**Background**
A technical college wants a boxy metal humanoid robot for open days. It should greet visitors, answer spoken commands, walk across the hall and take a drinks bottle from someone's hand. Children will stand right beside it. Students will open it up between shows.

**Goals**
- One robot is built, and no series follows.
- It stands 1,050 to 1,350 mm tall, is at most 600 mm wide, and weighs at most 30 kg, so that two people can lift it.
- It moves with a visible step at 0.1 m/s or more and turns on the spot. Hall floors are hard and level, but up to 3 mm out of flat under its feet.
- Each hand holds 0.5 kg. The usual object is a bottle 65 mm across, held out 800 to 850 mm above the floor.
- It runs for 30 minutes on a charge.

**Constraints**
- The supply is 12 V, to suit the college's chargers.
- With feet level and arms hanging, it must not tip under a 30 N push from any side, 900 mm above the floor.
- When power is cut it stays standing and keeps its arms up. A latching emergency stop cuts every motor.
- Gaps and openings that fingers can reach follow ISO 13854 and ISO 13857.
- It is used indoors only.
- Bought parts and outside work should cost no more than €2,500. Student labour is free.
- The college has lathes, mills, saws, welding sets, wood machines and small plastic printers. Firms nearby do casting, moulding, plating, sheet work, powder printing, gear cutting and circuit boards.

The designer's answer:

**What the hall asks of it**

I work with 24.5 kg, so 240 N, and check that 27 kg would still do. The hard cases are a push at 900 mm, one leg carrying everything at full stride, and an arm held straight out with a bottle. The budget rules out robot actuators, so I look first at car motors with self-locking worms. They also hold a pose without power, and need no brakes.

**Stepping without balancing**

A true biped must carry its weight over one foot. At 30 kg, with the feet 220 mm apart, that is 294 N × 0.11 m = 32 N·m on a sideways hip axis, plus more axes at the ankles and fast control. A wheeled plinth under fixed legs is cheaper, but does not step.

I choose stiff legs that swing ±12° at the hip, with both feet always on the floor. Each foot has a driven 90 mm wheel in its heel and a free 70 mm omni wheel under its toe. One wheel stands while the other rolls its foot ahead. The omni wheels also roll sideways, so driving the heels against each other turns the robot.

The body gains 2 × 320 × sin 12° = 133 mm a step, while the moving foot rolls 266 mm. At 60 rpm a wheel runs 0.28 m/s, so the stepping speed is 0.14 m/s.

**Keeping the soles level**

A second link, 60 mm ahead of each leg post, makes a parallelogram and saves an ankle motor. A rigid link would lift a wheel on an uneven floor, so its middle is bowed into a spring. I estimate 570 N/mm: a 3 mm dip under one heel wheel then takes about 40 N off the 51 N it carries, so it still bears.

**Standing a push**

The toe wheels touch 128 mm ahead of the hips, and the heel wheels 175 mm behind. With the mass over the hips, the robot stands 240 × 128 / 900 = 34 N forward and about 47 N backward or sideways. At full stride the front tipping line comes in to 121 mm, which gives 32 N.

If the whole weight lands on one heel wheel, 28 mm out on its 8 mm shaft, the stress is 134 MPa. Even mild steel, which yields at 235 MPa, carries that, but whether the gearbox's bearings do is to be tested.

**Torque at each axis**

| Axis | Need | Rated, from |
|---|---|---|
| Hip | 240 N × 66.5 mm = 16 N·m, or 17.6 at 27 kg | 20 N·m, wiper motor, 11:44 chain |
| Shoulder | bottle 4.9 N × 0.41 m, arm about 2 kg at 0.2 m: 5.9 N·m | 8 N·m, window-lift motor, 9:36 chain |
| Elbow | bottle and about 1 kg of forearm: 2.2 N·m | 4 N·m, worm gearmotor, 20:50 gears |
| Wrist, right only | bottle 41 mm off axis: 0.2 N·m | 1 N·m, planetary gearmotor, 20:30 gears |
| Neck | friction only | 1 N·m, worm gearmotor, 30:90 gears |
| Wheel | rolling drag, about 7 N in all | 0.9 N·m each, 40 N together |

The wiper motor alone gives 6 N·m and the window motor 2.5, so both need a second stage. Chain wins over gears there: the large sprockets are laser-cut, and slots under the motors take up the centre distance.

Current limits cap the torque. The hip then peaks at 27 N·m, and its chain pulls 27 / 0.0445 = 607 N of the 640 allowed. The leg post is 30 × 30 × 2 steel tube, and the hip's peak torque puts about 17 MPa on it at its 24 mm hub hole. Each hip runs in two 6202 bearings in plates on both sides of the post, and each shoulder in two 6001 bearings.

**A frame inside, boxes outside**

Load-bearing shells would save the frame, but students could not open them without taking the robot apart. So four aluminium angles and two rails carry 4 mm hip and shoulder plates and a 3 mm deck. The covers carry no load.

For a single robot any mould or press tool is lost money. Nearly all covers are 0.8 mm 5052-H32, laser-cut and folded, which asks for flat faces, 1 mm inside radii and open seams. That gives the boxy look for nothing. Awkward guards, knuckles and the face are sintered in PA12. Shafts, hubs and bushes are turned, and the two wrist blocks are milled.

The head is an open-face motorcycle helmet. A folded head would need many small panels, and a helmet is bought finished.

**Hands that fit what they meet**

A motor for each joint would cost 15 motors a hand. Instead one servo winds five cords. A digit stops when it meets the object, and its cord stretches a little while the others go on closing. At 1.2 N·m each cord pulls 39 N. Shock cord opens the digits again. The thumb stands opposite the index and middle fingers and opens to 80° from the straight fingers for the bottle.

**Fingers and moving covers**

At full stride the leg covers stay 25 mm from the pelvis. Slanted flares on shin and calf keep the foot's opening to about 5 mm. The heels are cut off at a slant, so they pass each other with 31 mm between them. Printed cases shut in the hip chains and the elbow pinions. The wrist and neck gears press with about 106 N and 35 N at the teeth, so a printed guard covers each pair and leaves no gap wider than 4 mm.

**Power, stop and cables**

With every motor at its limit the drivers take 2 × (5 + 4 + 1.2 + 1 + 1.5) = 25.4 A, behind a 30 A fuse. The 7 Ah lead battery sits low in the pelvis. The stop button is on the deck and is pressed downward, so striking it does not tip the robot. It drops the main relay and the servo supply, and both stay off until start is pressed.

Arm leads pass the shoulder chain in a printed duct. Head leads run up the hollow neck. Wheel leads are clamped behind the leg posts.

**Building and opening it**

1. The front half of the frame takes the two finished hips with their legs, the feet are built onto these, and the rear half closes the frame.
2. Shoulder drives, deck, neck, board tray, switch panel and battery follow.
3. The covers of legs, feet, pelvis and chest go on next, then the arms with theirs, and the head last.

Boards and switches unscrew once the chest covers are off.

**Check against the brief**

- Size: met, 1,200 mm tall and 540 mm wide.
- Mass: 24.5 kg is an estimate, to be weighed. Ten per cent more would still pass.
- Step and speed: met on paper, 0.14 m/s without pauses, and still 0.1 m/s if each step loses 0.3 s. Turning on the spot: met by layout, about the point midway between the heel wheels, 175 mm behind the hips.
- Floor 3 mm out of flat: to be tested.
- Payload: the joints carry it. The grip on the bottle is to be tested.
- Hand height: met with the right hand. With the forearm level, 35° to 52° at the shoulder gives 800 to 850 mm. The left hand reaches it too, but its wrist does not turn, so it meets the bottle palm down and can't take an upright one. The college must say whether the right hand is enough; if not, the left arm needs a turning wrist too.
- 30 minutes: to be tested. About 6 A on average would give some 45 minutes.
- 12 V and indoor use: met.
- Greeting and spoken commands: to be tested, with a bought speech module in the chest and a microphone and speaker in the head.
- Push: met on paper, 34 N at the weakest side, if weighing confirms that the mass lies over the hips. A 30 N push forward leaves just 12 N on the heel wheels, so the robot may roll ahead. Arms stretched forward reduce the margin, with two bottles to (30.7 − 11.8) / 0.9 = 21 N. To keep a tenth in hand at full stride, the toe wheels must move to at least (1.1 × 27 × 128 / 121 + 11.8) / 0.24 = 180 mm ahead, in longer feet; the tyres' grip decides how much farther stops the rolling.
- Power cut: met on paper. Legs, wheels and arms are held by worms, and the wrist by its spindle lock. The hands let go, and a bottle may fall on a child's foot: each spool needs a brake that holds without power but lets a caught finger pull free, its torque to be tested.
- Emergency stop: met in the wiring, to be tested on the finished robot.
- Finger safety: missed. Both hands can come closer than 25 mm to the pelvis, so the fixed stops at shoulders and elbows must move in to hold them off; the angles have to be worked out, and must leave the reach for the bottle. The shoulder boxes also pass the chest with only 11 mm between them, and the right wrist's guard passes the pelvis with 10 mm, where a finger needs 25. Each arm must move 20 mm farther out, on a longer shoulder shaft, which makes the robot 580 mm wide. The turned head comes within about 15 mm of the stop button, which must move at least 13 mm farther out. The foot covers end 22 mm above the floor, with the wheels close behind them, so a finger can get under a wheel: the feet need skirts, their gap to the floor worked out from ISO 13857.
- Cost: not costed; bought parts and outside work must be priced against the €2,500 before anything is ordered. Car motors, laser-cut sprockets, covers that need no moulds and one servo a hand serve it.

Three more weak spots remain. The arms swing only in two planes 430 mm apart, so the robot must turn to line up a hand. Only the controller keeps the hands off the pelvis until the arm stops are moved. And the hip chain has just 5% in hand at peak, so the hip driver's 5 A limit must come down, which the 17.6 N·m needed allows.

The model that follows still has its arm stops set too wide, its arms too close to the body, its stop button too near the head and its hip limit at 5 A, and lacks the spool brakes, longer feet and foot skirts. It can't be released for a hall with children until all seven are put right.

design.py (build123d, millimetres) builds the pieces and their assembly, and ends with product, the parts list, where each made piece names the folder of its shop programs. Part 1 of 5:

FILE: design.py
"""A boxy humanoid of folded aluminium with a helmet for its head. It faces -y, and its own left is +x.

Pieces are drawn for the left side, each in the frame of its link; the right side is their mirror image.
"""
import math
from contextlib import contextmanager
from functools import cache
from itertools import combinations

from build123d import *


# ---------------------------------------------------------------- sheet and holes
SKIN, SKIN_R = 0.8, 1.0  # covers: thickness and inside radius
SEAM = 0.4  # open seam between two flanges
LAP = 20  # overlap of two covers
BEND_R = {SKIN: SKIN_R, 1.5: 1.5, 2: 2, 3: 4, 4: 5}  # inside radius for each thickness
CLEAR = {3: 3.4, 4: 4.5, 5: 5.5, 6: 6.6, 8: 8.4}
CORE = {3: 2.5, 4: 3.3, 5: 4.2, 6: 5.0}
CLINCH = {3: 4.2, 4: 5.4, 5: 6.4, 6: 8.7}  # holes for self-clinching nuts
STANDOFF = {3: 4.2, 4: 7.1}  # and for self-clinching standoffs
M3_DEPTH, M4_DEPTH = 7, 8  # blind threads
RIVET_PLAY = 0.1
LEAD = 0.5  # lead-in chamfers
PLAY = 0.05  # a running fit, taken off the shaft
END_PLAY = 0.2
SEAT, JOURNAL = 0.02, 0.005  # the seat of a bearing or a hardened pin is this much under it (N7), and a bearing's journal this much over (k5)

# ---------------------------------------------------------------- axes
HIP_X, HIP_Z, LEG_LENGTH = 110, 435, 320
ANKLE_Z = HIP_Z - LEG_LENGTH
LINK_Y = -60  # the parallel link hangs ahead of the leg post
TOE_OUT = 8
ARM_X, SHOULDER_Y, SHOULDER_Z = 215, -5, 910
ELBOW_Y, ELBOW_Z = -79, -173  # from the shoulder axis
FOREARM_Y, FOREARM_LENGTH = 15, 145  # the forearm's centre line lies behind the elbow axis
NECK_RANGE, HIP_RANGE, WRIST_RANGE = 45, 12, 90  # each way
SHOULDER_RANGE, ELBOW_RANGE = (-20, 90), 100
ELBOW_POSE = {"left": 26, "right": 93}
HAND_TURN = {"left": -15, "right": 90}  # from the back of the hand facing forward
GRIP_POSE = {"left": 0.25, "right": 0.5}  # the share of its travel by which each hand is shut

# ---------------------------------------------------------------- chest and pelvis covers
CHEST_HALF, CHEST_FRONT, CHEST_Z = 156 + SKIN, -60, (610, 930)
BACK_Y = 110
BREAST_TOP, BREAST_FOOT = (132, -110, 829), (102, -104, 648)  # corners of the front panel
CHEST_LIP = 6
CHEST_NOTCH = (-26, 46, 866)  # from y, to y, down to z: room for the shoulder's cartridge and cables
CHEST_SCREWS = [(y, z) for y in (-17, 62) for z in (664, 846)]
PELVIS_HALF, PELVIS_EDGE, PELVIS_Z = 165 + SKIN, -63, (402, 608)
BELLY_HALF, BELLY_Y, BELLY_Z = 152, -120, (422, 590)
PELVIS_RIM = 7
PELVIS_NOTCH = (64, 150, -84)  # from x, to x, as far as y: room for a hip underneath
PELVIS_SCREWS = [(-48, 520), (94, 470), (94, 570)]

# ---------------------------------------------------------------- leg and foot covers, turned out about the leg post
LEG_X = (-76, 72)
LEG_FRONT = [(-94, 112), (-146, 361), (-30, 365)]  # y, z of its foot, its crease and the end of its top
LEG_SEAM, LEG_BACK, LEG_BACK_TOP = -10, 60, 360  # at full stride the top edges stay a finger's 25 from the pelvis (ISO 13854)
LINK_NOTCH = (-28, -14, -72)  # from x, to x, as far as y: the parallel link passes through the cover's top
# A flare on shin and calf stands square to the ankle's radius, so that the foot's opening is 5 at most all through the stride, and takes no finger.
SHIN_FLARE, CALF_FLARE = [(-106, 164), (-117.5, 106)], [(61, 162), (79, 106)]  # y, z of the upper and the lower edge
SHIN_RIVETS, CALF_RIVETS, FLARE_RIVET_Z, FLARE_RIVET_EDGE = (-84, -60), (50, 26), 120, 8  # y, inside the foot
STRAP_Z, STRAP_H = (185, 335), 24
FOOT_X, FOOT_Z = (-81, 104), (22, 139)
TOE = [(-175, FOOT_Z[0]), (-200, 129), (-116, FOOT_Z[1])]  # y, z of its lower edge, its crease and the opening
FOOT_RIM, FOOT_REAR = 28, 144
FOOT_LIP, FOOT_LIP_X = (4, 7), (-68, 72)  # both edges of the opening are turned under: back and down; from x, to x
HEEL, HEEL_TAPER = (72, 218), (5, 98)  # the heel holds the drive wheel; its inner side slants from that y to that x, so that the heels pass each other
FOOT_SCREW_Y, HEEL_SCREW_X, FOOT_SCREW_Z = (-140, 110), 28, 42

# ---------------------------------------------------------------- arm covers, from the shoulder axis or the elbow axis
BOX_X, BOX_Y, BOX_Z = (-46.5, 48), (-115, 78), (-54, 59)
BOX_CREASE, BOX_BEVEL = 15, 28
BOX_WALL = 1.5
BOX_SCREW_X, BOX_SCREW_Z, BOX_SCREW_Y = -34, (-30, 35), 50
SLEEVE_X, SLEEVE_Y, SLEEVE_Z = (-40 - 2 * SKIN, 38 + 2 * SKIN), (-103, 3), (-148, -48)
SLEEVE_BEVEL, SLEEVE_SEAM = (7, 10), -40
SLEEVE_RISE = 22  # its lower edge rises toward the front, and stays a finger's 25 from the forearm at full bend (ISO 13854)
APRON, APRON_T, APRON_LAP = (64, 34), 1, 16  # the left sleeve's front runs on down to the forearm in soft rubber, which folds away: width and drop
SLEEVE_SCREWS = [(-50, -128), (-50, -68)]
CUFF_HALF, CUFF_BEVEL = (36, 31.5), 6  # forearm cover: half its width at the elbow and at the wrist
CUFF_FRONT, CUFF_BACK, CUFF_TOP, CUFF_SEAM = -17, 44, (2, -20), 28
CUFF_RIVET_Z, CUFF_SCREW_X = (-40, -110), (-12, 12)

# ---------------------------------------------------------------- head
HELMET = [(88, 960), (98, 986), (107, 1030), (110, 1072), (105, 1112), (91, 1146), (66, 1176), (35, 1194), (0, 1200)]  # half width, z
HELMET_LONG, HELMET_Y, HELMET_WALL = 1.15, 6, 3.5
EAR_PANEL, EAR_PANEL_RISE = [(-44, 978, 14), (62, 978, 30), (72, 1066, 40), (-20, 1106, 16)], 2.5  # y, z: the raised panel over each ear
TRIM_W, TRIM_T = 7, 1.2  # the rubber edging round the opening and the rim
LINER_ROOM = (144, 176, 62, 1166)  # width, length, corner radius and crown of the room in the liner
FACE_OPENING = [(0, 1128), (66, 1126, 26), (92, 1094, 34), (80, 1056, 30), (60, 1038, 20), (60, 988, 30), (76, 950)]  # x, z
VISOR_R, VISOR_AT = 112, (0, 6, 1088)
VISOR_FOOT = [(52, 1040, 14), (20, 1040, 14), (0, 1056)]  # its lower edge rises over the nose
JAW_R, JAW_Y, JAW_Z, FACE_WALL = 88, 0, 978, 2.5
EYE_X, EYE_Z, EYE_SEAT, EYE_D, EYE_LENGTH = 38, 1084, -86, (54, 40), 24
BRIDGE_H, BRIDGE_RISE = 10, 2.5  # the raised bar between the eyes
LAMP_D, LAMP_THREAD = 26, 12
NOSE_W, NOSE_Z, NOSE_SEAT, NOSE_TIP, NOSE_SCREW_Z = 17, (1031, 1070), -92, -118, 1044
HELMET_SCREW_Z, JAW_SCREWS = 1040, [(-30, 1012), (30, 1012)]
SPEAKER_D, SPEAKER_Z, MIC_D, MIC_ANGLE, MIC_SEAT = 28, 1004, 9.7, -55, 3.5

# ---------------------------------------------------------------- hand, from the wrist face: fingers to -z, palm to +y
PALM_T, PALM_Y = 3, -6  # the plate, and its inner face
KNUCKLES = [(-37.5, -70), (-12.5, -72), (12.5, -68), (37.5, -58)]  # x and z, index to little finger
THUMB_AT, THUMB_OPEN = ((KNUCKLES[0][0] + KNUCKLES[1][0]) / 2, 19, -14), 80  # the thumb stands opposite index and middle finger, and closes on their tips
GRIP_CENTRE = (0, 41, -59)  # of a 65 mm bottle that lies on the knuckles
DIGITS, PHALANX = ("index", "middle", "ring", "little", "thumb"), (38, 24, 26)
FINGER_SHUT, THUMB_SHUT = (80, 80, 50), (10, 35, 40)
FINGER_W, FINGER_T, FINGER_HALF = 18, 1.5, 6
TONGUE_W, TONGUE_R, EAR_R = 14.4, 3.6, 4
FINGER_PIN, FINGER_GAP = 3, 6.5
TONGUE_HOLE, EAR_HOLE = FINGER_PIN, FINGER_PIN + 0.2  # the ridges in the middle of each pin grip the nylon tongue, and its plain ends run in the two ears
CORD_AT, CORD_HOLE, ELASTIC_AT, ELASTIC_HOLE = 4.3, 1.6, -4.7, 2.4
GRIP_PAD, PAD_SPOTS = (10, 2), (16, -19, -12, -16)  # rubber pads, and their z on a knuckle and on each link
PRONG_X = (1.2, 5.8)  # two prongs on each joint's barrel stop it at straight, and the cords pass between them
WEB_STOP, TIP_STOP = [(-2, 2), (2.3, 11), (5.3, 11), (5.3, 6), (3, -1)], [(-2, -3), (-5.5, -1), (-5.5, 6.3), (-1, 6.3), (0, 2)]  # y, and the reach past the pin
INSERT_D, INSERT_LENGTH = 4, 5  # M3, heat-set
KNUCKLE_LENGTH, KNUCKLE_SCREW, KNUCKLE_PEG = 24, 19.5, 11.5
GLOVE = [(-0.5, -33, 33, -29, 29), (-13, -48, 38, -33, 28), (-29, -69, 47, -36, 29), (-48, -75, 50, -33, 31), (-66, -70, 50, -22, 25), (-82, -52, 49, -11, 19)]  # z, x from, x to, y from, y to
GLOVE_WALL, GLOVE_FINGER_R = 1.3, 12.2
GLOVE_CUFF, GLOVE_ROLL = (-8, 1.5), (10, 3)  # the cuff's band: down to z, and proud; the padded rolls on the back: radius, and proud
GRIP_TURN, SPOOL_Z, SPOOL_Y = 200, -30, -2  # the turn that shuts an empty hand, and the spool's place
PALM_SCREWS, THUMB_SCREWS = [(-9, 2), (9, 2)], [(THUMB_AT[0] + s * 6, THUMB_AT[2]) for s in (1, -1)]
SENSOR_AT, SENSOR_D = (-16, -41, -74), 24

# ---------------------------------------------------------------- frame
ANGLE, ANGLE_T = 25, 3
FRAME_X, FRAME_Y = 146, (-56, 102)  # outer faces of the uprights
FRAME_MID, UPRIGHT_LENGTH = 764, 316
CORNER_X, SIDE_BOLT_IN = 132, 14  # screws of rails and deck, and of the shoulder plates
CORNER_Z, SIDE_BOLT_Z, TRAY_SCREW_Z = ([FRAME_MID - h, FRAME_MID + h] for h in (146, 120, 90))
SIDE_BOLTS = [(y, z) for y in (FRAME_Y[0] + SIDE_BOLT_IN, FRAME_Y[1] - SIDE_BOLT_IN) for z in SIDE_BOLT_Z]
INNER_Y = (FRAME_Y[0] + ANGLE_T, FRAME_Y[1] - ANGLE_T)
RAIL_Z, RAIL_HALF, RAIL_BOLT_IN = 604, 142, 14
RAIL_BOLT_Y = (INNER_Y[0] + RAIL_BOLT_IN, INNER_Y[1] - RAIL_BOLT_IN)
PLATE_T, FLANGE, FLANGE_BOLT = 4, 34, 24  # hip and shoulder plates
DECK_T, DECK_Z, DECK_X, DECK_DROP = 3, 928, 121, 32
HOOD_X, HOOD_R, HOOD_HALF, HOOD_SCREWS = (100, 113, 155), 48, 48, [(106, -30), (106, 30)]

# ---------------------------------------------------------------- chain stages, ANSI 25
PITCH, ROLLER_D, SPROCKET_T, CHAIN_LINKS = 6.35, 3.3, 2.5, 60
SPROCKET_HUB = (3, 6.5)  # a motor's sprocket drives by two flats, and its hub lengthens them on each side of the teeth
HIP_STAGE, SHOULDER_STAGE = (11, 44, 103), (9, 36, -72)  # teeth, and the motor's bearing from the joint
POT_D, POT_BORE, POT_LUG, POT_FOOT, POT_Z = 22, 8, 16, 4.2, (3, 10)
REED_LENGTH, MAGNET = 20, (6, 3)
REED_LEAD = 3  # a reed opens this far before the magnet faces it; screwing it in or out sets the exact angle

# ---------------------------------------------------------------- hip, leg and foot
HIP_PLATE_X = (70, 140)  # inboard faces of the two plates
HIP_BEARING = (15, 35, 11, 21.4)  # 6202: bore, outside, width, inner ring
HOUSING_D, HOUSING_PILOT, HOUSING_LENGTH, HOUSING_SCREW_R = 64, 42, 13, 26.5
HOUSING_SCREWS = (0, 120, 240)
POST, POST_WALL, POST_Z = 30, 2, (ANKLE_Z - 18, HIP_Z + 54)
HUB_D, HUB_T, HUB_PILOT, HUB_BORE, HUB_BOLT_R = 54, 8, 24, 18, 20
HUB_NOSE = (21, 3)  # each end of the hub meets a bearing's inner ring alone: diameter, length
CRUSH_D, RIVET_NUT = 10, (6, 10)
HIP_WHEEL_X = HIP_X - POST / 2 - HUB_T - SPROCKET_T / 2
HIP_FLAT_X, HIP_FLAT = HIP_X - POST / 2 - HUB_T / 2, (8, 1)  # the set screw's flat: width, depth
HIP_MAGNET_R, HIP_STOP_R, HIP_STOP_D = 37, 42, 8
WIPER_BOLT_R, WIPER_BOLTS = 25.4, (43, 163, 283)
CASE_X, CASE_WALL, CASE_ROOM, CASE_GAP = (78, 93.5), 2, 6, 2.5  # the chain's case: its faces, wall, room outside the pitch line, and gap round what turns
CASE_MOUTH, CASE_FOOT_D, CASE_FOOT_H = 30, 9, 6  # the radius of its opening toward the plate, which closes it; its feet on the plate
CASE_WINDOW = 12  # the height of the window in its rim, which the link's bush closes
CASE_SCREWS = {"front": ((-50, 492), (-36, 417)), "rear": ((20, 508), (28, 412))}  # y, z of each half's outer lug and inner boss
LINK_T, LINK_W, LINK_EYE = 4, 20, 24
LINK_BOW, LINK_BOW_W, LINK_BOW_Z = 32, 11, (-128, 70)  # its spring: offset, width, and its ends from the link's middle
PIN_D, PIN_THREAD, BUSH_D, BUSH_COLLAR = 10, 11, 14, 18
PIN_SPIGOT, SPIGOT_PLAY, SPIGOT_SHORT = 7, 0.03, 0.3  # both ends of a pin stand in reamed holes, and end this far under the screw's head
FORK_GAP, SOLE_T, SOLE_Z = 34, 3, 19
OMNI_R, OMNI_W, OMNI_X = 35, 26, 85  # the free wheel under each toe
TYRE_R, TYRE_W, TYRE_X = 45, 26, 45  # the driven wheel in each heel
TYRE_HUB, DRIVE_SHAFT, SHAFT_FLAT = (20, 6), 30, 3  # the hub's diameter and its distance from the motor's face; the 8 mm shaft's length, and its flat
AXLE_Y = (-128, 175)
OMNI_AXLE, DRIVE_AXLE, RAIL_MID = (AXLE_Y[0], OMNI_R), (AXLE_Y[1], TYRE_R), LINK_Y / 2
SOLE_SCREW_X, SOLE_SCREW_Y = FORK_GAP / 2 + 19, (RAIL_MID - 62, RAIL_MID + 62, 108)  # the last is the motor rail's alone
LEG_CLAMP_X = 22  # on each strap, for the wheel's leads
STRAP_T, STRAP_SCREW_X = 2, 7

# ---------------------------------------------------------------- shoulder
SHOULDER_BEARING = (12, 28, 8, 17.1)  # 6001
CARTRIDGE_D, CARTRIDGE_FLANGE, CARTRIDGE_X, CARTRIDGE_WEB = 34, 52, (140, 176), 24
SLEEVE_D, SLEEVE_BORE = 16, SHOULDER_BEARING[0] + 0.2  # the spacers on the shaft meet the inner rings alone
CARTRIDGE_SCREW_R, CARTRIDGE_SCREWS = 22, (15, 165, 270)  # the upper two carry the stop posts
STOP_POST, STOP_PIN_D = (7, 8), 5
SHAFT_FLANGE_D, SHAFT_FLANGE_X, SHAFT_PILOT, SHAFT_SCREW_R = 34, (129.5, 139), 16, 12.5
SHOULDER_WHEEL_X = SHAFT_FLANGE_X[0] - SPROCKET_T / 2
SHOULDER_MID = sum(SHOULDER_RANGE) / 2
KEY_ANGLE, KEY, KEY_LENGTH, KEY_DEPTH = 90 + SHOULDER_MID, 4, 28, 2.5  # DIN 6885 on a 12 mm shaft
HUB_KEYWAY, SHAFT_THREAD, SHAFT_PIN_DEPTH = 7.8, 11, 11
SHOULDER_MAGNET_R = 29.5
LIFT_BOLT_R, LIFT_BOLTS = 28, (108, 228, 348)
SPACER_D, SPACER_LENGTH = 10, 28
ARM_CABLE_R, ARM_CABLE_ANGLE, BUSHING_D = 37, -45, 16
DUCT, DUCT_WALL, DUCT_BEND, DUCT_LUG = (11, 15), 1.4, 10, 4  # the arm leads' duct: depth and width, wall, radius of its bend, thickness of its lugs
DUCT_REACH, DUCT_SLOT, DUCT_CLAMP = (36, 28), 16, 50  # its run along the plate and its spout; the slot for that in the shoulder's wall; how far along its run the leads are tied
CLAMP_HIGH, CLAMP_FOOT = 9, 11  # a cable clamp: from its seat to the bundle's middle, and from there to its screw
ARM_CLAMP = ((-12, -42), -90)  # where it holds the bundle, and the bearing of its screw

# ---------------------------------------------------------------- arm
ARM_T, ARM_INSIDE = 5, (-10, 18)  # side plates, and the room between them
ARM_HUB_D, ARM_HUB_PILOT, ARM_HUB_SCREW_R, ARM_HUB_SCREWS = 42, 22, 15.5, (60, 180, 300)
ARM_TIE, WALL_SPACERS = (-14, -135), [(-56, 14), (-36, -38)]
ARM_DOWEL, LOW_DOWEL = (5, 40), (-19, -150)  # two dowels, this one and one through the hub, bring the elbow's two seats into line
ELBOW_BEARING = (8, 22, 7, 12.5)  # F608
ELBOW_SEAT, ELBOW_COLLAR = ELBOW_BEARING[1] - SEAT / 2, 11
ELBOW_STOP_R, ELBOW_STOP_AT, ELBOW_STOP_D, OVERRUN = 22, -14, 7, 2  # a screw's head in a slot of the outer cheek; each stop lies this many degrees past the range
ELBOW_LUG, ELBOW_TEETH, ELBOW_MESH, ELBOW_POT = 14, (20, 50), 20, -40
MODULE, BACKLASH, GEAR_W, PINION_HUB = 1, 0.1, 7, (16, 7.5)
CROSS_PIN_D, CROSS_PIN_Z = 3, GEAR_W + PINION_HUB[1] / 2
GUARD_WALL, GUARD_GAP, GUARD_EAR = 2, 2.5, 3  # the cup over each elbow's pinion ends this near the wheel's teeth, and no finger passes (ISO 13857)
GUARD_SCREW_R, GUARD_SCREWS = 20, (-25, 25)
WHEEL_SCREW_R, WHEEL_SCREWS, WHEEL_FLAT, WHEEL_TURN = 17, (-38, 38), 11, 25
WHEEL_BOSS = (12, 0.8)  # diameter and height: it ends 0.25 short of the bearing's inner ring, so that the cheek seats on the shaft
GEARBOX, GEARBOX_END, GEARBOX_HOLES = (58, 40, 27.5), 18, [(x, y) for x in (-9, 31) for y in (-14, 14)]
CHEEK_T, CHEEK_X = 2, 25
BLOCK_Y, BLOCK_Z = (-11, CUFF_BACK - SKIN), (-FOREARM_LENGTH, 16 - FOREARM_LENGTH)
BLOCK_R, BLOCK_SCREW_Y, LEFT_HAND_CABLE, CABLE_HOLE_D = 2, (-4.5, 35.5), (4, -1), 8
WRIST_TEETH, WRIST_D, WRIST_BUSH, WRIST_LENGTH, WRIST_NOSE = (20, 30), 12, 16, 19, 16
WRIST_GEAR_Z, WRIST_EAR, EAR_BLEND = 4 - WRIST_LENGTH, WRIST_NOSE / 2 + 4, 3.2  # the guard's lid lies between the gears and the hand
WRIST_COLLAR_R, WRIST_STOP_R, WRIST_STOP_Z = 7.2, 13, -5  # a pin across the shaft's collar swings between two posts in the housing
WRIST_PIN, WRIST_POST, WRIST_PIN_DEPTH = (3, 16), (4, 16), 9
COVER_GAP, WRIST_GUARD_SCREWS = 1.5, [(9, 21.5), (9, -21.5)]  # room round the teeth in the wrist's and the neck's guard; from the wrist's axis, with the motor toward x

# ---------------------------------------------------------------- neck
NECK_D, NECK_BORE, NECK_BUSH, NECK_HOUSING_Z = 30, 24, (34, 40, 12, 2), 892  # bush: outside, flange, length, flange's thickness
NECK_FLANGE_D, NECK_SCREW_R, NECK_SCREWS = 60, 25, (60, 180, 300)
NECK_TEETH, NECK_MESH, NECK_GEAR_Z = (30, 90), -16, DECK_Z + 11
DRUM_D, DRUM_BORE, DRUM_FLOOR, DRUM_TOP, DRUM_SCREW_R, DRUM_SCREWS = 84, 64, 955, 990, 37, (30, 150, 270)
TUBE_FLANGE, TUBE_SCREW_R = (54, 3), 21.5
DRUM_TEETH_Z, DRUM_THREAD = (NECK_GEAR_Z - 1, NECK_GEAR_Z + GEAR_W + 1), 11.5
NECK_GUARD_Z, NECK_GUARD_SCREW_R, NECK_GUARD_SCREWS = (28, 1.5), 53.5, (70, 190, 310)  # height inside and thickness of the lid, which stays under the helmet
NECK_STOP_R, NECK_STOP_D, NECK_STOP_DEPTH, NECK_POT_HOLE = 37, 5, 17, (88, -20)
HEAD_T, HEAD_FRONT, HELMET_SPACER_D, HELMET_SPACER_WALL = 2, -68, 8, 1

# ---------------------------------------------------------------- electrics
BATTERY, BATTERY_Y, BATTERY_Z = (151, 65, 94), 70.5, 414
SHELF_T, HOLDER_T, PAD = 2, 1.5, (3, 2)  # the pad over the battery: free and squeezed
SHELF_Y, SHELF_SCREWS, HOLDER_X = (54, 104), [(66, 432), (92, 432)], 91
TRAY_T, TRAY_Z, BOARD_T, BOARD_STANDOFF = 2, (633, 890), 1.6, 8
DRIVER_SIZE, CONTROLLER_SIZE, BOARD_HOLE_IN = (106, 48), (140, 84), 4.5
DRIVERS = {"hip": (56, 716), "shoulder": (-56, 716), "elbow": (56, 770), "neck": (-56, 770), "wheel": (0, 662)}  # x, z on the tray
CURRENT_LIMIT = {"elbow": 1.2, "shoulder": 4, "neck": 1, "hip": 5, "wheel": 1.5}  # amperes for each motor of a driver
SHUNT, LIMIT_FOOT = 0.03, 330  # ohms: each motor's shunt, and the lower leg of the divider that sets its limit
SERVO_SHUNT = 0.1  # ohms, in each grip servo's return
CONTROLLER_AT = (-50, 844)
UNITS = {"Converter": ((58, 26, 16), (78, 876)), "Speech module": ((44, 26, 8), (52, 842)), "Fuse block": ((70, 26, 24), (66, 812))}  # size; x, z
PANEL_Z, PANEL_H, VENT_Z = TRAY_SCREW_Z[1], 52, (660, 760)
STOP_AT, STOP_HOLE = (-118, 72), 22.3  # the stop button stands on the deck, over the wheelbase: it is struck downward, so that no blow on it shoves or tips the robot
PANEL_PARTS = {"start": (109, 12.2, 20), "switch": (-52, 12.2, 26), "jack": (-82, 8.2, 16), "charge fuse": (-108, 12.2, 22),
               "logic fuse": (86, 12.2, 22)}  # x, hole, window
TRAY_Y, PANEL_Y = FRAME_Y[0] - TRAY_T, FRAME_Y[1] + TRAY_T  # outer faces: both lie on the frame's outside, and unscrew once their cover is off
RELAY_SCREW, FUSE_SCREW = (52, 16), (-116, 64)
DRIVER_PLUGS = {"supply": (0, -19.5), "signals": (0, 19.5), "motor": (35.5, -19), "limits": (34, 19.5)}  # on the board; the last two on either side
POT_PLUGS = ["neck", "left hip", "left shoulder", "left elbow", "right hip", "right shoulder", "right elbow", "wrist"]
CONTROLLER_PLUGS = {
    **{f"{name} pot": (12 * k - 42, 36) for k, name in enumerate(POT_PLUGS)},
    **{f"{name} driver": (24 * k - 48, -36) for k, name in enumerate(CURRENT_LIMIT)},
    "left encoder": (-54.5, 36), "right encoder": (54.5, 36), "supply": (-63, 21), "speech": (-63, 4), "left eye": (-63, -10), "right eye": (-63, -21),
    "left servo": (63, 24), "right servo": (63, 12), "sensor": (63, -24), "start": (63, 1), "coil": (63, -12), "stop": (51, -22),
}


# ================================================================ modelling aids
def polar(r, degrees, about=(0, 0)):
    return about[0] + r * math.cos(math.radians(degrees)), about[1] + r * math.sin(math.radians(degrees))


def at_x(x, spots):
    return [(x, *p) for p in spots]


def at_z(z, spots):
    return [(*p, z) for p in spots]


def rounded_wire(points, radii):
    """A closed wire through points, each corner rounded by its radius."""
    corners = []
    for before, p, after, r in zip([points[-1], *points], points, [*points[1:], points[0]], radii):
        a, b = (before - p).normalized(), (after - p).normalized()
        half = math.radians(a.get_angle(b)) / 2
        back = r / math.tan(half)
        corners.append((p + a * back, p + (a + b).normalized() * (r / math.sin(half) - r), p + b * back) if r else (p,))
    edges = []
    for corner, following in zip(corners, [*corners[1:], corners[0]]):
        if len(corner) == 3:
            edges.append(Edge.make_three_point_arc(*corner))
        if (following[0] - corner[-1]).length > 1e-6:
            edges.append(Edge.make_line(corner[-1], following[0]))
    return Wire(edges)


def outline(*corners):
    """A face through corners (x, y) or (x, y, radius)."""
    face = Face(rounded_wire([Vector(*c[:2]) for c in corners], [c[2] if len(c) > 2 else 0 for c in corners]))
    return face if face.normal_at().Z > 0 else -face


def both_ways(half):
    """The corners of a symmetric outline from those of its +x half."""
    return [*half, *[(-c[0], *c[1:]) for c in reversed(half) if c[0]]]


def circles(d, spots, mode=Mode.SUBTRACT):
    """Holes in the sketch at hand."""
    with Locations(*spots):
        Circle(d / 2, mode=mode)


def arc_slot(r, start, end, width, about=(0, 0), mode=Mode.ADD):
    """A curved slot in the sketch at hand."""
    SlotArc(Edge.make_three_point_arc(*(polar(r, a, about) for a in (start, (start + end) / 2, end))), width, mode=mode)


def pierce(d, spots, way, depth=None):
    """Holes along way in the part at hand: through all, or from each spot to that depth."""
    way = Vector(way).normalized()
    start = Vector() if depth else way * -1500
    add([Solid.make_cylinder(d / 2, depth or 3000, Plane(Vector(p) + start, z_dir=way)) for p in spots], mode=Mode.SUBTRACT)


def blind_holes(spots, way, *steps):
    """Holes in the part at hand that step down through (radius, depth) and end in a drill's point."""
    r, deep = steps[-1]
    hole = Solid.revolve(Plane.XZ * outline((0, 0), (steps[0][0], 0), *steps, (0, deep + 0.6 * r)), 360, Axis.Z)
    add([Plane(p, z_dir=way).location * hole for p in spots], mode=Mode.SUBTRACT)


def tapped(m, spots, way, depth):
    """Blind threads, with the tap drill's run-out beyond them."""
    blind_holes(spots, way, (m / 2, depth), (CORE[m] / 2, depth), (CORE[m] / 2, depth + 3 * (m - CORE[m])))


def turned(*corners):
    """A section (radius, z) revolved about z into the part at hand; a third number chamfers that corner."""
    points = []
    for before, c, after in zip([corners[-1], *corners], corners, [*corners[1:], corners[0]]):
        p = Vector(*c[:2])
        points += [p + (Vector(*q[:2]) - p).normalized() * c[2] for q in (before, after)] if len(c) > 2 else [p]
    revolve(Plane.XZ * outline(*[(p.X, p.Y) for p in points]), Axis.Z)


def ring(inside, outside, z0, z1, edge=0.0):
    """A plain or chamfered ring or rod about z, into the part at hand."""
    out, bore = (edge,) * bool(edge), (edge,) * bool(edge and inside)
    turned((inside / 2, z0, *bore), (outside / 2, z0, *out), (outside / 2, z1, *out), (inside / 2, z1, *bore))


def block(x, y, z, radius=0.0, mode=Mode.ADD):
    """A box between the limits x, y and z in the part at hand; radius rounds its upright edges."""
    face = outline(*[(a, b, radius) for a, b in ((x[0], y[0]), (x[1], y[0]), (x[1], y[1]), (x[0], y[1]))])
    extrude(Pos(Z=z[0]) * face, z[1] - z[0], dir=(0, 0, 1), mode=mode)


def rod(d, start, way, length):
    """A cylinder from start along way, into the part at hand."""
    add(Solid.make_cylinder(d / 2, length, Plane(start, z_dir=way)))


def mirrored(piece):
    with BuildPart() as other:
        add(mirror(piece, Plane.YZ, mode=Mode.PRIVATE))
    return other.part


class Panel:
    """One flat face of a folded piece, by its corners (x, y, z) or (x, y, z, radius)."""

    def __init__(self, corners):
        self.points = [Vector(*c[:3]) for c in corners]
        self.radii = [c[3] if len(c) > 3 else 0 for c in corners]
        self.cuts = []

    def edges(self):
        return list(zip(self.points, [*self.points[1:], self.points[0]]))

    def normal(self):
        return sum((a.cross(b) for a, b in self.edges()), Vector()).normalized()

    def turn_over(self):
        self.points.reverse()
        self.radii.reverse()

    def shared(self, other):
        """The stretch of edge in common, as this panel runs it, and whether the other runs it the same way."""
        for a, b in self.edges():
            way = (b - a).normalized()
            for c, d in other.edges():
                if max((p - a).cross(way).length for p in (c, d)) < 1e-4:
                    low, high = sorted((p - a).dot(way) for p in (c, d))
                    low, high = max(low, 0), min(high, (b - a).length)
                    if high - low > 1:
                        return a + way * low, a + way * high, (d - c).dot(way) > 0

    def set_back(self, p, q, depth, relief):
        """Takes depth off the edge from p to q, with a relief slot where the panel runs on past its end."""
        normal, way = self.normal(), (q - p).normalized()
        inward = normal.cross(way)

        def strip(a, b, deep):
            self.cuts.append(Face(Wire.make_polygon([a - inward * 0.01, b - inward * 0.01, b + inward * deep, a + inward * deep])))

        strip(p, q, depth)
        for end, out in ((p, -way), (q, way)):
            k = next((k for k, c in enumerate(self.points) if (c - end).length < 1e-4), None)
            corner = k is not None and (end - self.points[k - 1]).cross(self.points[(k + 1) % len(self.points)] - end).dot(normal) > 1e-3
            if corner:
                strip(end - out, end + out * 3 * depth, depth)
            elif relief:
                strip(end, end + out * relief, depth + relief / 2)

    def face(self):
        whole = Face(rounded_wire(self.points, self.radii))
        for cut in self.cuts:
            whole = max(whole.cut(cut).faces(), key=lambda f: f.area)
        return whole


def folded(t, panels, folds=None, relief=0.6):
    """Sheet of thickness t, folded from panels (name: corners on its outer face), into the part at hand.

    folds: (parent, child) pairs; a panel that is no child there folds from the first. Other edges that meet stay open seams.
    """
    r = BEND_R[t]
    panels = {name: Panel(corners) for name, corners in panels.items()}
    first, *others = panels
    parents = {child: parent for parent, child in folds or []}
    folds = [(panels[parents.get(name, first)], panels[name]) for name in others]
    if sum((p - panels[first].points[0]).dot(panels[first].normal()) for p in panels[others[0]].points) > 0:  # the first fold goes inward
        panels[first].turn_over()
    bends, ends = [], []
    for parent, child in folds:
        if parent.shared(child)[2]:
            child.turn_over()
        p, q, _ = parent.shared(child)
        angle = parent.normal().get_angle(child.normal())
        convex = parent.normal().cross(child.normal()).dot(q - p) > 0
        back = (r + t * convex) * math.tan(math.radians(angle) / 2)
        parent.set_back(p, q, back, max(t, 1))
        child.set_back(q, p, back, max(t, 1))
        bends.append((parent, child, p, q, angle, convex, back))
        ends += [(p, back), (q, back)]
    for a, b in combinations(panels.values(), 2):
        if (a, b) not in folds and (seam := a.shared(b)):
            half = math.radians(a.normal().get_angle(b.normal())) / 2
            back = t * math.tan(half) + SEAM / 2 / math.cos(half)
            a.set_back(seam[0], seam[1], back, 0)
            b.set_back(seam[1], seam[0], back, 0)
    for spot, _ in ends:  # a round relief where two bends meet
        meeting = [back for other, back in ends if (other - spot).length < 1e-4]
        for panel in panels.values():
            if len(meeting) > 1 and any((c - spot).length < 1e-4 for c in panel.points):
                panel.cuts.append(Face(Wire.make_circle(max(meeting) * math.sqrt(2) + relief, Plane(spot, z_dir=panel.normal()))))
    faces = {panel: panel.face() for panel in panels.values()}
    solids = [Solid.extrude(face, panel.normal() * -t) for panel, face in faces.items()]
    for parent, child, p, q, angle, convex, back in bends:
        way, normal = (q - p).normalized(), parent.normal()
        start = p + normal.cross(way) * back
        spans = []
        for panel, on_line in ((parent, start), (child, p - child.normal().cross(way) * back)):
            along = [s for v in faces[panel].vertices() if (Vector(v) - on_line).cross(way).length < 1e-4 and -4 * back < (s := (Vector(v) - on_line).dot(way)) < (q - p).length + 4 * back]
            spans.append((min(along), max(along)))
        a, b = start + way * max(s[0] for s in spans), start + way * min(s[1] for s in spans)
        section = Face(Wire.make_polygon([a, b, b - normal * t, a - normal * t]))
        solids.append(Solid.revolve(section, angle, Axis(start - normal * (r + t), way) if convex else Axis(start + normal * r, -way)))
    add(solids[0].fuse(*solids[1:], tol=1e-5))


def wall(x, *corners):
    """Corners (y, z) of a panel that stands at x."""
    return [(x, *c) for c in corners]


def band(x, a, b, radius=0):
    """A panel that runs across from x[0] to x[1] between the edges a and b, each (y, z); radius rounds the corners at b."""
    return [(x[0], *a), (x[1], *a), (x[1], *b, radius), (x[0], *b, radius)]


def tab(a, b, way, radius=0):
    """A panel that stands off the edge from a to b by the vector way."""
    return [a, b, (*(Vector(b) + Vector(way)), radius), (*(Vector(a) + Vector(way)), radius)]


def flip(corners):
    return [(-c[0], *c[1:]) for c in corners]


def oval(z, x0, x1, y0, y1, n=2.8):
    """A full oval at height z between those limits."""
    def bulge(v):
        return math.copysign(abs(v) ** (2 / n), v)

    turns = [2 * math.pi * (k + 2.5) / 20 for k in range(20)]
    points = [Vector((x0 + x1) / 2 + (x1 - x0) / 2 * bulge(math.cos(a)), (y0 + y1) / 2 + (y1 - y0) / 2 * bulge(math.sin(a)), z) for a in turns]
    return Wire([Edge.make_spline(points, periodic=True, parameters=list(range(21)))])


def digits(side):
    """For each digit, index finger first and thumb last: the places of its knuckle and its three links in the hand, and how far each joint shuts."""
    roots = [(Pos(x, 0, z), FINGER_SHUT) for x, z in KNUCKLES]
    roots.append((Pos(THUMB_AT) * Rot(Z=180) * Rot(X=-THUMB_OPEN), THUMB_SHUT))
    for root, shut in roots:
        places = [root]
        for length, angle in zip((0, *PHALANX), shut):
            places.append(places[-1] * Pos(Z=-length) * Rot(X=angle * GRIP_POSE[side]))
        yield places, shut


# ================================================================ covers
@cache
def make_chest_shell():
    (low, high), (notch_front, _, notch_z) = CHEST_Z, CHEST_NOTCH
    top, foot = (CHEST_HALF, CHEST_FRONT, high), (CHEST_HALF, CHEST_FRONT, low)
    rear = BACK_Y - 2
    side = wall(CHEST_HALF, (CHEST_FRONT, low), (rear, low), (rear, notch_z), (notch_front, notch_z, 6), (notch_front, high), (CHEST_FRONT, high))
    lower, upper = [BREAST_TOP, BREAST_FOOT, foot], [BREAST_TOP, foot, top]
    with BuildPart() as shell:
        folded(SKIN, {
            "breast": [BREAST_TOP, BREAST_FOOT, *flip([BREAST_FOOT, BREAST_TOP])],
            "collar": [BREAST_TOP, top, *flip([top, BREAST_TOP])],
            "waist": [BREAST_FOOT, foot, *flip([foot, BREAST_FOOT])],
            "lip": band((4 - CHEST_HALF, CHEST_HALF - 4), (CHEST_FRONT, high), (CHEST_FRONT + CHEST_LIP, high)),
            "lower left": lower, "lower right": flip(lower), "upper left": upper, "upper right": flip(upper), "left": side, "right": flip(side),
        }, [("collar", "lip"), ("collar", "upper left"), ("collar", "upper right"), ("upper left", "left"), ("upper right", "right")])
        pierce(CLEAR[4], [(0, y, z) for y, z in CHEST_SCREWS], (1, 0, 0))
    return shell.part


@cache
def make_chest_back():
    (low, high), x = CHEST_Z, CHEST_HALF + SKIN
    front = CHEST_NOTCH[1]
    side = wall(x, (BACK_Y, low), (front, low, 4), (front, high, 4), (BACK_Y, high))
    with BuildPart() as back:
        folded(SKIN, {"back": band((-x, x), (BACK_Y, low), (BACK_Y, high)), "left": side, "right": flip(side),
                      "lip": band((-x, x), (BACK_Y, high), (BACK_Y - CHEST_LIP, high))})
        pierce(CLEAR[4], [(0, y, z) for y, z in CHEST_SCREWS if y > front], (1, 0, 0))
        for name, (x, _, window) in PANEL_PARTS.items():
            pierce(window, [(x, 0, PANEL_Z)], (0, 1, 0))
        with BuildSketch(Plane.XZ.offset(-BACK_Y)):
            with Locations(*[(0, z) for z in VENT_Z]), GridLocations(16, 0, 11, 1):
                SlotOverall(36, 4, rotation=90)
        extrude(amount=SKIN, mode=Mode.SUBTRACT)
    return back.part


@cache
def make_pelvis_shell():
    (low, high), rear = PELVIS_Z, BACK_Y - 2
    front = [(BELLY_HALF, BELLY_Y, z) for z in BELLY_Z]
    edge = [(PELVIS_HALF, PELVIS_EDGE, z) for z in PELVIS_Z]
    bevel = [*front, *edge[::-1]]
    notch_z = low + (BELLY_Z[0] - low) * (PELVIS_NOTCH[2] - PELVIS_EDGE) / (BELLY_Y - PELVIS_EDGE)
    notched = [front[0], edge[0], (PELVIS_NOTCH[1], PELVIS_EDGE, low), *[(x, PELVIS_NOTCH[2], notch_z, 3) for x in PELVIS_NOTCH[1::-1]], (PELVIS_NOTCH[0], PELVIS_EDGE, low)]
    side = wall(PELVIS_HALF, (PELVIS_EDGE, low), (rear, low), (rear, high), (PELVIS_EDGE, high))
    rim = tab((PELVIS_HALF, PELVIS_EDGE + 8, high), (PELVIS_HALF, rear, high), (-PELVIS_RIM, 0, 0))
    with BuildPart() as shell:
        folded(SKIN, {
            "belly": [*front, *flip(front[::-1])],
            "top": [front[1], edge[1], *flip([edge[1], front[1]])],
            "bottom": [*notched, *flip(notched[::-1])],
            "left bevel": bevel, "right bevel": flip(bevel), "left": side, "right": flip(side), "left rim": rim, "right rim": flip(rim),
        }, [("left bevel", "left"), ("right bevel", "right"), ("left", "left rim"), ("right", "right rim")])
        pierce(CLEAR[4], [(0, y, z) for y, z in PELVIS_SCREWS], (1, 0, 0))
    return shell.part


@cache
def make_pelvis_back():
    (low, high), x = PELVIS_Z, PELVIS_HALF + SKIN
    side = tab((x, BACK_Y, low), (x, BACK_Y, high), (0, -LAP - 6, 0), 4)
    with BuildPart() as back:
        folded(SKIN, {"back": band((-x, x), (BACK_Y, low), (BACK_Y, high)), "left": side, "right": flip(side)})
        pierce(CLEAR[4], [(0, y, z) for y, z in PELVIS_SCREWS if y > 0], (1, 0, 0))
    return back.part


@cache
def make_leg_shell_left():
    foot, crease, top = LEG_FRONT
    side = [foot, crease, top, (LEG_SEAM, LEG_BACK_TOP), (LEG_SEAM, foot[1])]
    near, far, y = LINK_NOTCH
    z = crease[1] + (top[1] - crease[1]) * (y - crease[0]) / (top[0] - crease[0])
    knee = band(LEG_X, crease, top)
    knee[3:3] = [(far, *top, 2), (far, y, z, 2), (near, y, z, 2), (near, *top, 2)]
    with BuildPart() as shell:
        folded(SKIN, {"shin": band(LEG_X, foot, crease), "knee": knee, "inner": wall(LEG_X[0], *side), "outer": wall(LEG_X[1], *side)})
        pierce(CLEAR[4], [(0, LEG_SEAM - LAP / 2, z) for z in STRAP_Z], (1, 0, 0))
        pierce(3 + RIVET_PLAY, [(0, y, FLARE_RIVET_Z) for y in SHIN_RIVETS], (1, 0, 0))
    return shell.part


@cache
def make_leg_shell_right():
    return mirrored(make_leg_shell_left())


@cache
def make_leg_back():
    x, low = (LEG_X[1] - LEG_X[0]) / 2 - SKIN, LEG_FRONT[0][1]
    side = tab((x, LEG_BACK, low), (x, LEG_BACK, LEG_BACK_TOP), (0, LEG_SEAM - LAP - LEG_BACK, 0), 4)
    with BuildPart() as back:
        folded(SKIN, {"back": band((-x, x), (LEG_BACK, low), (LEG_BACK, LEG_BACK_TOP)), "left": side, "right": flip(side)})
        pierce(CLEAR[4], [(0, LEG_SEAM - LAP / 2, z) for z in STRAP_Z], (1, 0, 0))
        pierce(3 + RIVET_PLAY, [(0, y, FLARE_RIVET_Z) for y in CALF_RIVETS], (1, 0, 0))
    return back.part


def flare(half, edges, rivets):
    """A slanted face, whose two wings are riveted on the sides of a leg cover."""
    top, hem = edges
    end = rivets[1] + math.copysign(FLARE_RIVET_EDGE, rivets[1] - rivets[0])
    wing = wall(half, top, hem, (end, hem[1], 4), (end, top[1], 4))
    with BuildPart() as cuff:
        folded(SKIN, {"face": band((-half, half), top, hem), "left": wing, "right": flip(wing)})
        pierce(3 + RIVET_PLAY, [(0, y, FLARE_RIVET_Z) for y in rivets], (1, 0, 0))
    return cuff.part


@cache
def make_shin_flare():
    return flare((LEG_X[1] - LEG_X[0]) / 2 + SKIN, SHIN_FLARE, SHIN_RIVETS)


@cache
def make_calf_flare():
    return flare((LEG_X[1] - LEG_X[0]) / 2, CALF_FLARE, CALF_RIVETS)


@cache
def make_foot_shell_left():
    (low, high), (under, crease, opening) = FOOT_Z, TOE
    inner, outer = (wall(x, under, crease, opening, (rear, high - drop), (rear, low)) for x, rear, drop in zip(FOOT_X, (HEEL_TAPER[1] - 2, FOOT_REAR), (1.5, 0)))
    with BuildPart() as shell:
        folded(SKIN, {
            "instep": band(FOOT_X, crease, opening), "toe": band(FOOT_X, crease, under), "inner": inner, "outer": outer,
            "rim": tab((FOOT_X[1], opening[0] + 2, high), (FOOT_X[1], FOOT_REAR, high), (-FOOT_RIM, 0, 0)),
            "lip": band(FOOT_LIP_X, opening, (opening[0] - FOOT_LIP[0], high - FOOT_LIP[1]), 2),
        }, [("outer", "rim")])
        pierce(CLEAR[4], [(0, FOOT_SCREW_Y[0], FOOT_SCREW_Z)], (1, 0, 0))
        pierce(CLEAR[4], [(0, FOOT_SCREW_Y[1], FOOT_SCREW_Z)], (1, 0, 0), FOOT_X[1])
    return shell.part


@cache
def make_foot_shell_right():
    return mirrored(make_foot_shell_left())


@cache
def make_heel_left():
    x, low, high = (FOOT_X[0] - SKIN, FOOT_X[1] + SKIN), FOOT_Z[0], FOOT_Z[1] + SKIN
    plan = [(x[0], HEEL[0]), (x[0], HEEL_TAPER[1]), (HEEL_TAPER[0], HEEL[1]), (x[1], HEEL[1]), (x[1], HEEL[0])]
    inner, slant, back, outer = (tab((*a, high), (*b, high), (0, 0, low - high)) for a, b in zip(plan, plan[1:]))
    with BuildPart() as heel:
        folded(SKIN, {"top": at_z(high, plan), "inner": inner, "slant": slant, "back": back, "outer": outer,
                      "lip": band(FOOT_LIP_X, (HEEL[0], high), (HEEL[0] + FOOT_LIP[0], high - FOOT_LIP[1]), 2)})
        pierce(CLEAR[4], [(0, FOOT_SCREW_Y[1], FOOT_SCREW_Z)], (1, 0, 0), x[1])
        pierce(CLEAR[4], [(HEEL_SCREW_X, 0, FOOT_SCREW_Z)], (0, 1, 0))
    return heel.part


@cache
def make_heel_right():
    return mirrored(make_heel_left())


def box_corners(inset=0.0):
    """The shoulder box seen from the side: front foot, crease, top front, top rear, rear foot."""
    front, rear, low, high = BOX_Y[0] + inset, BOX_Y[1] - inset, BOX_Z[0] + inset, BOX_Z[1] - inset
    return [(front, low), (front, BOX_CREASE), (front + BOX_BEVEL, high), (rear, high), (rear, low)]


@cache
def make_shoulder_box_left():
    foot, crease, brow, rear_top, rear_foot = corners = box_corners()
    with BuildPart() as box:
        folded(SKIN, {
            "outer": wall(BOX_X[1], *corners), "front": band(BOX_X, foot, crease), "top": band(BOX_X, brow, rear_top), "rear": band(BOX_X, rear_top, rear_foot),
            "bevel": band(BOX_X, crease, brow), "floor": band(BOX_X, rear_foot, (SLEEVE_Y[1] + 2, BOX_Z[0])),
        })
        pierce(CLEAR[3], [(BOX_SCREW_X, BOX_Y[1], z) for z in BOX_SCREW_Z], (0, -1, 0), SKIN)
        pierce(CLEAR[3], [(BOX_SCREW_X, BOX_SCREW_Y, BOX_Z[0])], (0, 0, 1), SKIN)
    return box.part


@cache
def make_shoulder_box_right():
    return mirrored(make_shoulder_box_left())


@cache
def make_shoulder_wall_left():
    x, reach = BOX_X[0], 2 * (BOX_SCREW_X - BOX_X[0]) - 5
    corners = box_corners(SKIN + 0.2)[:3] + box_corners(SKIN)[3:]
    corners[0], corners[2] = (corners[0][0], corners[4][1]), (corners[2][0], corners[3][1])
    (rear, high), (_, low) = corners[3:]
    with BuildPart() as plate:
        folded(BOX_WALL, {"wall": wall(x, *corners), "rear": tab((x, rear, low + 10), (x, rear, high - 10), (reach, 0, 0), 3),
                          "floor": tab((x, BOX_SCREW_Y - 12, low), (x, BOX_SCREW_Y + 12, low), (reach, 0, 0), 3)})
        with BuildSketch(Plane.YZ.offset(x)):
            Circle(CARTRIDGE_D / 2 + 3)
            circles(CLEAR[3], WALL_SPACERS, Mode.ADD)
            arc_slot(ARM_CABLE_R, *(ARM_CABLE_ANGLE + a + math.copysign(5, a) for a in SHOULDER_RANGE), DUCT_SLOT)
        extrude(amount=BOX_WALL, mode=Mode.SUBTRACT)
        pierce(CLINCH[3], [(BOX_SCREW_X, rear, z) for z in BOX_SCREW_Z], (0, -1, 0), BOX_WALL)
        pierce(CLINCH[3], [(BOX_SCREW_X, BOX_SCREW_Y, low)], (0, 0, 1), BOX_WALL)
    return plate.part


@cache
def make_shoulder_wall_right():
    return mirrored(make_shoulder_wall_left())


def sleeve_edge(y):
    """The height of the sleeve's lower edge, which is level as far as the bevels reach."""
    return SLEEVE_Z[0] + SLEEVE_RISE * min(1, (SLEEVE_Y[1] - y) / (SLEEVE_Y[1] - SLEEVE_Y[0] - SLEEVE_BEVEL[1]))


@cache
def make_sleeve_front():
    x, high, y = (SLEEVE_X[1] - SLEEVE_X[0]) / 2, SLEEVE_Z[1], SLEEVE_Y[0]
    plan = [(x - SLEEVE_BEVEL[0], y), (x, y + SLEEVE_BEVEL[1]), (x, SLEEVE_SEAM)]
    bevel, side = ([(*a, sleeve_edge(a[1])), (*b, sleeve_edge(b[1])), (*b, high), (*a, high)] for a, b in zip(plan, plan[1:]))
    with BuildPart() as sleeve:
        folded(SKIN, {"front": band((-plan[0][0], plan[0][0]), (y, sleeve_edge(y)), (y, high)), "left bevel": bevel, "right bevel": flip(bevel), "left": side, "right": flip(side)},
               [("left bevel", "left"), ("right bevel", "right")])
        pierce(CLEAR[3], [(0, y, z) for y, z in SLEEVE_SCREWS], (1, 0, 0))
    return sleeve.part


@cache
def make_sleeve_back():
    x, (low, high), y = (SLEEVE_X[1] - SLEEVE_X[0]) / 2 - SKIN, SLEEVE_Z, SLEEVE_Y[1]
    front = SLEEVE_SEAM - LAP
    side = wall(x, (y, low), (y, high), (front, high, 4), (front, sleeve_edge(front), 4))
    with BuildPart() as sleeve:
        folded(SKIN, {"back": band((-x, x), (y, low), (y, high)), "left": side, "right": flip(side)})
        pierce(CLEAR[3], [(0, y, z) for y, z in SLEEVE_SCREWS], (1, 0, 0))
    return sleeve.part

@cache
def make_elbow_apron():
    """y = 0 is the sleeve's edge; what lies above it is glued inside."""
    width, drop = APRON
    with BuildPart() as apron:
        with BuildSketch():
            with Locations((0, (APRON_LAP - drop) / 2)):
                RectangleRounded(width, APRON_LAP + drop, 4)
        extrude(amount=APRON_T)
    return apron.part


CUFF_TAPER = (CUFF_HALF[0] - CUFF_HALF[1]) / FOREARM_LENGTH


def cuff_point(y, z, inset=0.0):
    """A point on the tapered side of the forearm cover."""
    return CUFF_HALF[0] + CUFF_TAPER * z - inset, y, z


CUFF_RIVETS = [cuff_point(CUFF_SEAM - 7, z) for z in CUFF_RIVET_Z]


def pierce_cuff():
    for s in (1, -1):
        way = Vector(-s, 0, CUFF_TAPER)
        pierce(3 + RIVET_PLAY, [Vector(s * x, y, z) - way for x, y, z in CUFF_RIVETS], way, 4)


@cache
def make_forearm_front():
    high, low, y = CUFF_TOP[0], -FOREARM_LENGTH, CUFF_FRONT + CUFF_BEVEL
    face = [cuff_point(CUFF_FRONT, z, CUFF_BEVEL) for z in (low, high)]
    edge = [cuff_point(y, z) for z in (low, high)]
    bevel, side = [*face, *edge[::-1]], [*edge, cuff_point(CUFF_SEAM, CUFF_TOP[1] + 4), cuff_point(CUFF_SEAM, low)]
    with BuildPart() as cover:
        folded(SKIN, {"front": [*face, *flip(face[::-1])], "left bevel": bevel, "right bevel": flip(bevel), "left": side, "right": flip(side)},
               [("left bevel", "left"), ("right bevel", "right")])
        pierce_cuff()
    return cover.part


@cache
def make_forearm_back():
    inset = SKIN * math.hypot(1, CUFF_TAPER)
    edge = [cuff_point(CUFF_BACK, z, inset) for z in (-FOREARM_LENGTH, CUFF_TOP[1])]
    side = [*edge, *[(*cuff_point(CUFF_SEAM - 14, z, inset), 3) for z in (CUFF_TOP[1], -FOREARM_LENGTH)]]
    with BuildPart() as cover:
        folded(SKIN, {"back": [*edge, *flip(edge[::-1])], "left": side, "right": flip(side)})
        pierce_cuff()
        pierce(CLEAR[3], [(x, 0, sum(BLOCK_Z) / 2) for x in CUFF_SCREW_X], (0, 1, 0))
    return cover.part


@cache
def make_hood():
    """Closes the top of the chest over a shoulder's chain wheel; its origin is on the shoulder axis."""
    floor, wall_t = DECK_Z - SHOULDER_Z, 2
    with BuildPart() as hood:
        with BuildSketch(Plane.YZ.offset(HOOD_X[1])):
            Circle(HOOD_R)
        extrude(amount=HOOD_X[2] - HOOD_X[1])
        fillet(hood.edges().filter_by(GeomType.CIRCLE), 9)
        split(bisect_by=Plane.XY.offset(floor))
        block((HOOD_X[0], HOOD_X[2]), (-HOOD_HALF, HOOD_HALF), (floor, floor + wall_t), 3)
        with BuildPart(mode=Mode.SUBTRACT) as room:
            with BuildSketch(Plane.YZ.offset(HOOD_X[1] + wall_t)):
                Circle(HOOD_R - wall_t)
            extrude(amount=HOOD_X[2] - HOOD_X[1] - 2 * wall_t)
            fillet(room.edges().filter_by(GeomType.CIRCLE), 9 - wall_t)
        pierce(CLEAR[3], [(x, y, 0) for x, y in HOOD_SCREWS], (0, 0, 1))
    return hood.part


# ================================================================ head
def helmet_form(inset):
    """The helmet's outside, or a surface that far inside it."""
    flank = Edge.make_spline([Vector(r, 0, z) for r, z in HELMET], [(0.4, 0, 1), (-1, 0, 0)])
    rows = []
    for k in range(18):
        at = 0.985 * k / 17
        p, along = flank.position_at(at), flank.tangent_at(at)
        r, z = p.X - inset * along.Z, p.Z + inset * along.X * bool(k)
        rows.append(oval(z, -r, r, HELMET_Y - HELMET_LONG * r, HELMET_Y + HELMET_LONG * r, 2.05))
    return Solid.make_loft(rows)


def forward(face, start=-20):
    """A prism from the plane y = start toward the front, through a face drawn in x and z."""
    return Solid.extrude(Plane.XZ.offset(-start) * face, (0, -130, 0))


HELMET_SCREWS = [((s * LINER_ROOM[0] / 2, HELMET_Y), (s, 0)) for s in (1, -1)] + [((0, HELMET_Y + LINER_ROOM[1] / 2), (0, 1))]  # spot on the liner, way out
HELMET_GRIP = 40  # from the liner to the seat of a screw's head


def open_helmet():
    add(forward(outline(*both_ways(FACE_OPENING))), mode=Mode.SUBTRACT)
    for spot, way in HELMET_SCREWS:
        pierce(HELMET_SPACER_D + 0.1, [(*spot, HELMET_SCREW_Z)], (*way, 0), 60)


@cache
def make_helmet_shell():
    with BuildPart() as shell:
        add(helmet_form(0))
        add(helmet_form(-EAR_PANEL_RISE).intersect(Solid.extrude(Plane.YZ.offset(-130) * outline(*EAR_PANEL), (260, 0, 0))).solids())
        for spot, way in HELMET_SCREWS:  # flat seats for the screws
            rod(14, Vector(*spot, HELMET_SCREW_Z) + Vector(*way) * HELMET_GRIP, -Vector(*way), 6)
        add(helmet_form(HELMET_WALL), mode=Mode.SUBTRACT)
        open_helmet()
    return shell.part


@cache
def make_helmet_trim():
    opening = outline(*both_ways(FACE_OPENING))
    with BuildPart() as trim:
        add(forward(Face(opening.outer_wire().offset_2d(TRIM_W)), TRIM_W - 20))
        block((-130, 130), (-150, 150), (HELMET[0][1] - 1, HELMET[0][1] + TRIM_W))
        add(helmet_form(-TRIM_T), mode=Mode.INTERSECT)
        add(helmet_form(0), mode=Mode.SUBTRACT)
        add(forward(opening), mode=Mode.SUBTRACT)
    return trim.part


@cache
def make_helmet_liner():
    width, length, radius, crown = LINER_ROOM
    with BuildPart() as liner:
        add(helmet_form(HELMET_WALL))
        with BuildPart(mode=Mode.SUBTRACT) as room:
            block((-width / 2, width / 2), (HELMET_Y - length / 2, HELMET_Y + length / 2), (HELMET[0][1] - 1, crown), radius)
            fillet(room.edges().group_by(Axis.Z)[-1], radius - 4)
        open_helmet()
    return liner.part


MIC_WAY = -Vector(polar(1, MIC_ANGLE))


def mic_spot(depth):
    return Vector(0, JAW_Y, SPEAKER_Z) - MIC_WAY * (JAW_R - depth)


@cache
def make_face():
    """A goggle-shaped visor over a round jaw, one shell that fills the helmet's opening."""
    opening = outline(*both_ways(FACE_OPENING)).outer_wire()
    goggles = outline(*both_ways([*FACE_OPENING[:4], *VISOR_FOOT])).outer_wire()
    jaw_top = VISOR_FOOT[-1][1] + 6

    def forms(inset):
        visor = (Pos(VISOR_AT) * Solid.make_sphere(VISOR_R - inset).rotate(Axis.Z, 90)).intersect(forward(Face(goggles.offset_2d(-1 - inset))))
        drum = Pos(0, JAW_Y, JAW_Z - bool(inset)) * Solid.make_cylinder(JAW_R - inset, jaw_top - JAW_Z).rotate(Axis.Z, 90)
        return [*visor.solids(), *drum.intersect(forward(Face(opening.offset_2d(-1.5 + 3 * bool(inset))))).solids()]

    with BuildPart() as face:
        add(forms(0))
        add(forms(FACE_WALL), mode=Mode.SUBTRACT)
        split(bisect_by=Plane.XZ.offset(58), keep=Keep.TOP)
        brow = VISOR_AT[1] - VISOR_R
        block((EYE_D[0] / 2 - EYE_X - 2, EYE_X - EYE_D[0] / 2 + 2), (brow - BRIDGE_RISE, brow + FACE_WALL - 0.5), (EYE_Z - BRIDGE_H / 2, EYE_Z + BRIDGE_H / 2))
        for s in (1, -1):  # cups for the eyes
            eye = (s * EYE_X, EYE_SEAT + FACE_WALL, EYE_Z)
            add(Solid.make_cylinder(EYE_D[0] / 2 + 2.5, 40, Plane(eye, z_dir=(0, -1, 0))).intersect(Pos(VISOR_AT) * Solid.make_sphere(VISOR_R - 1).rotate(Axis.Z, 90)).solids())
            pierce(EYE_D[0] + 0.6, [(s * EYE_X, EYE_SEAT, EYE_Z)], (0, -1, 0), 40)
            pierce(LAMP_THREAD + 0.4, [eye], (0, 1, 0))
        front = JAW_Y - JAW_R
        for x, z in JAW_SCREWS:  # posts that stand on the head plate's flange
            rod(11, (x, HEAD_FRONT, z), (0, -1, 0), HEAD_FRONT - front - 5)
            pierce(7, [(x, HEAD_FRONT - 8, z)], (0, -1, 0), 30)
            pierce(CLEAR[3], [(x, 0, z)], (0, 1, 0))
        rod(SPEAKER_D + 4, (0, front + 6, SPEAKER_Z), (0, -1, 0), 4)
        pierce(SPEAKER_D + 0.2, [(0, front + 4, SPEAKER_Z)], (0, 1, 0), 4)
        with BuildSketch(Plane.XZ.offset(-front - 5)):  # the mouth's grille
            with Locations((0, SPEAKER_Z)), GridLocations(4.5, 0, 5, 1):
                SlotOverall(17, 2, rotation=90)
        extrude(amount=8, mode=Mode.SUBTRACT)
        rod(MIC_D + 4, mic_spot(1.5), MIC_WAY, 5)
        pierce(MIC_D + 0.2, [mic_spot(MIC_SEAT)], MIC_WAY, 8)
        pierce(2, [mic_spot(-1)], MIC_WAY, 8)
        block((-NOSE_W / 2 - 2.5, NOSE_W / 2 + 2.5), (NOSE_SEAT, front + 2), (NOSE_Z[0], NOSE_Z[1] + 2))
        block((-NOSE_W / 2 - 0.3, NOSE_W / 2 + 0.3), (NOSE_TIP, NOSE_SEAT), (NOSE_Z[0] - 1, NOSE_Z[1] + 0.3), mode=Mode.SUBTRACT)
        pierce(3.2, [(0, 0, NOSE_SCREW_Z)], (0, 1, 0))
    return face.part
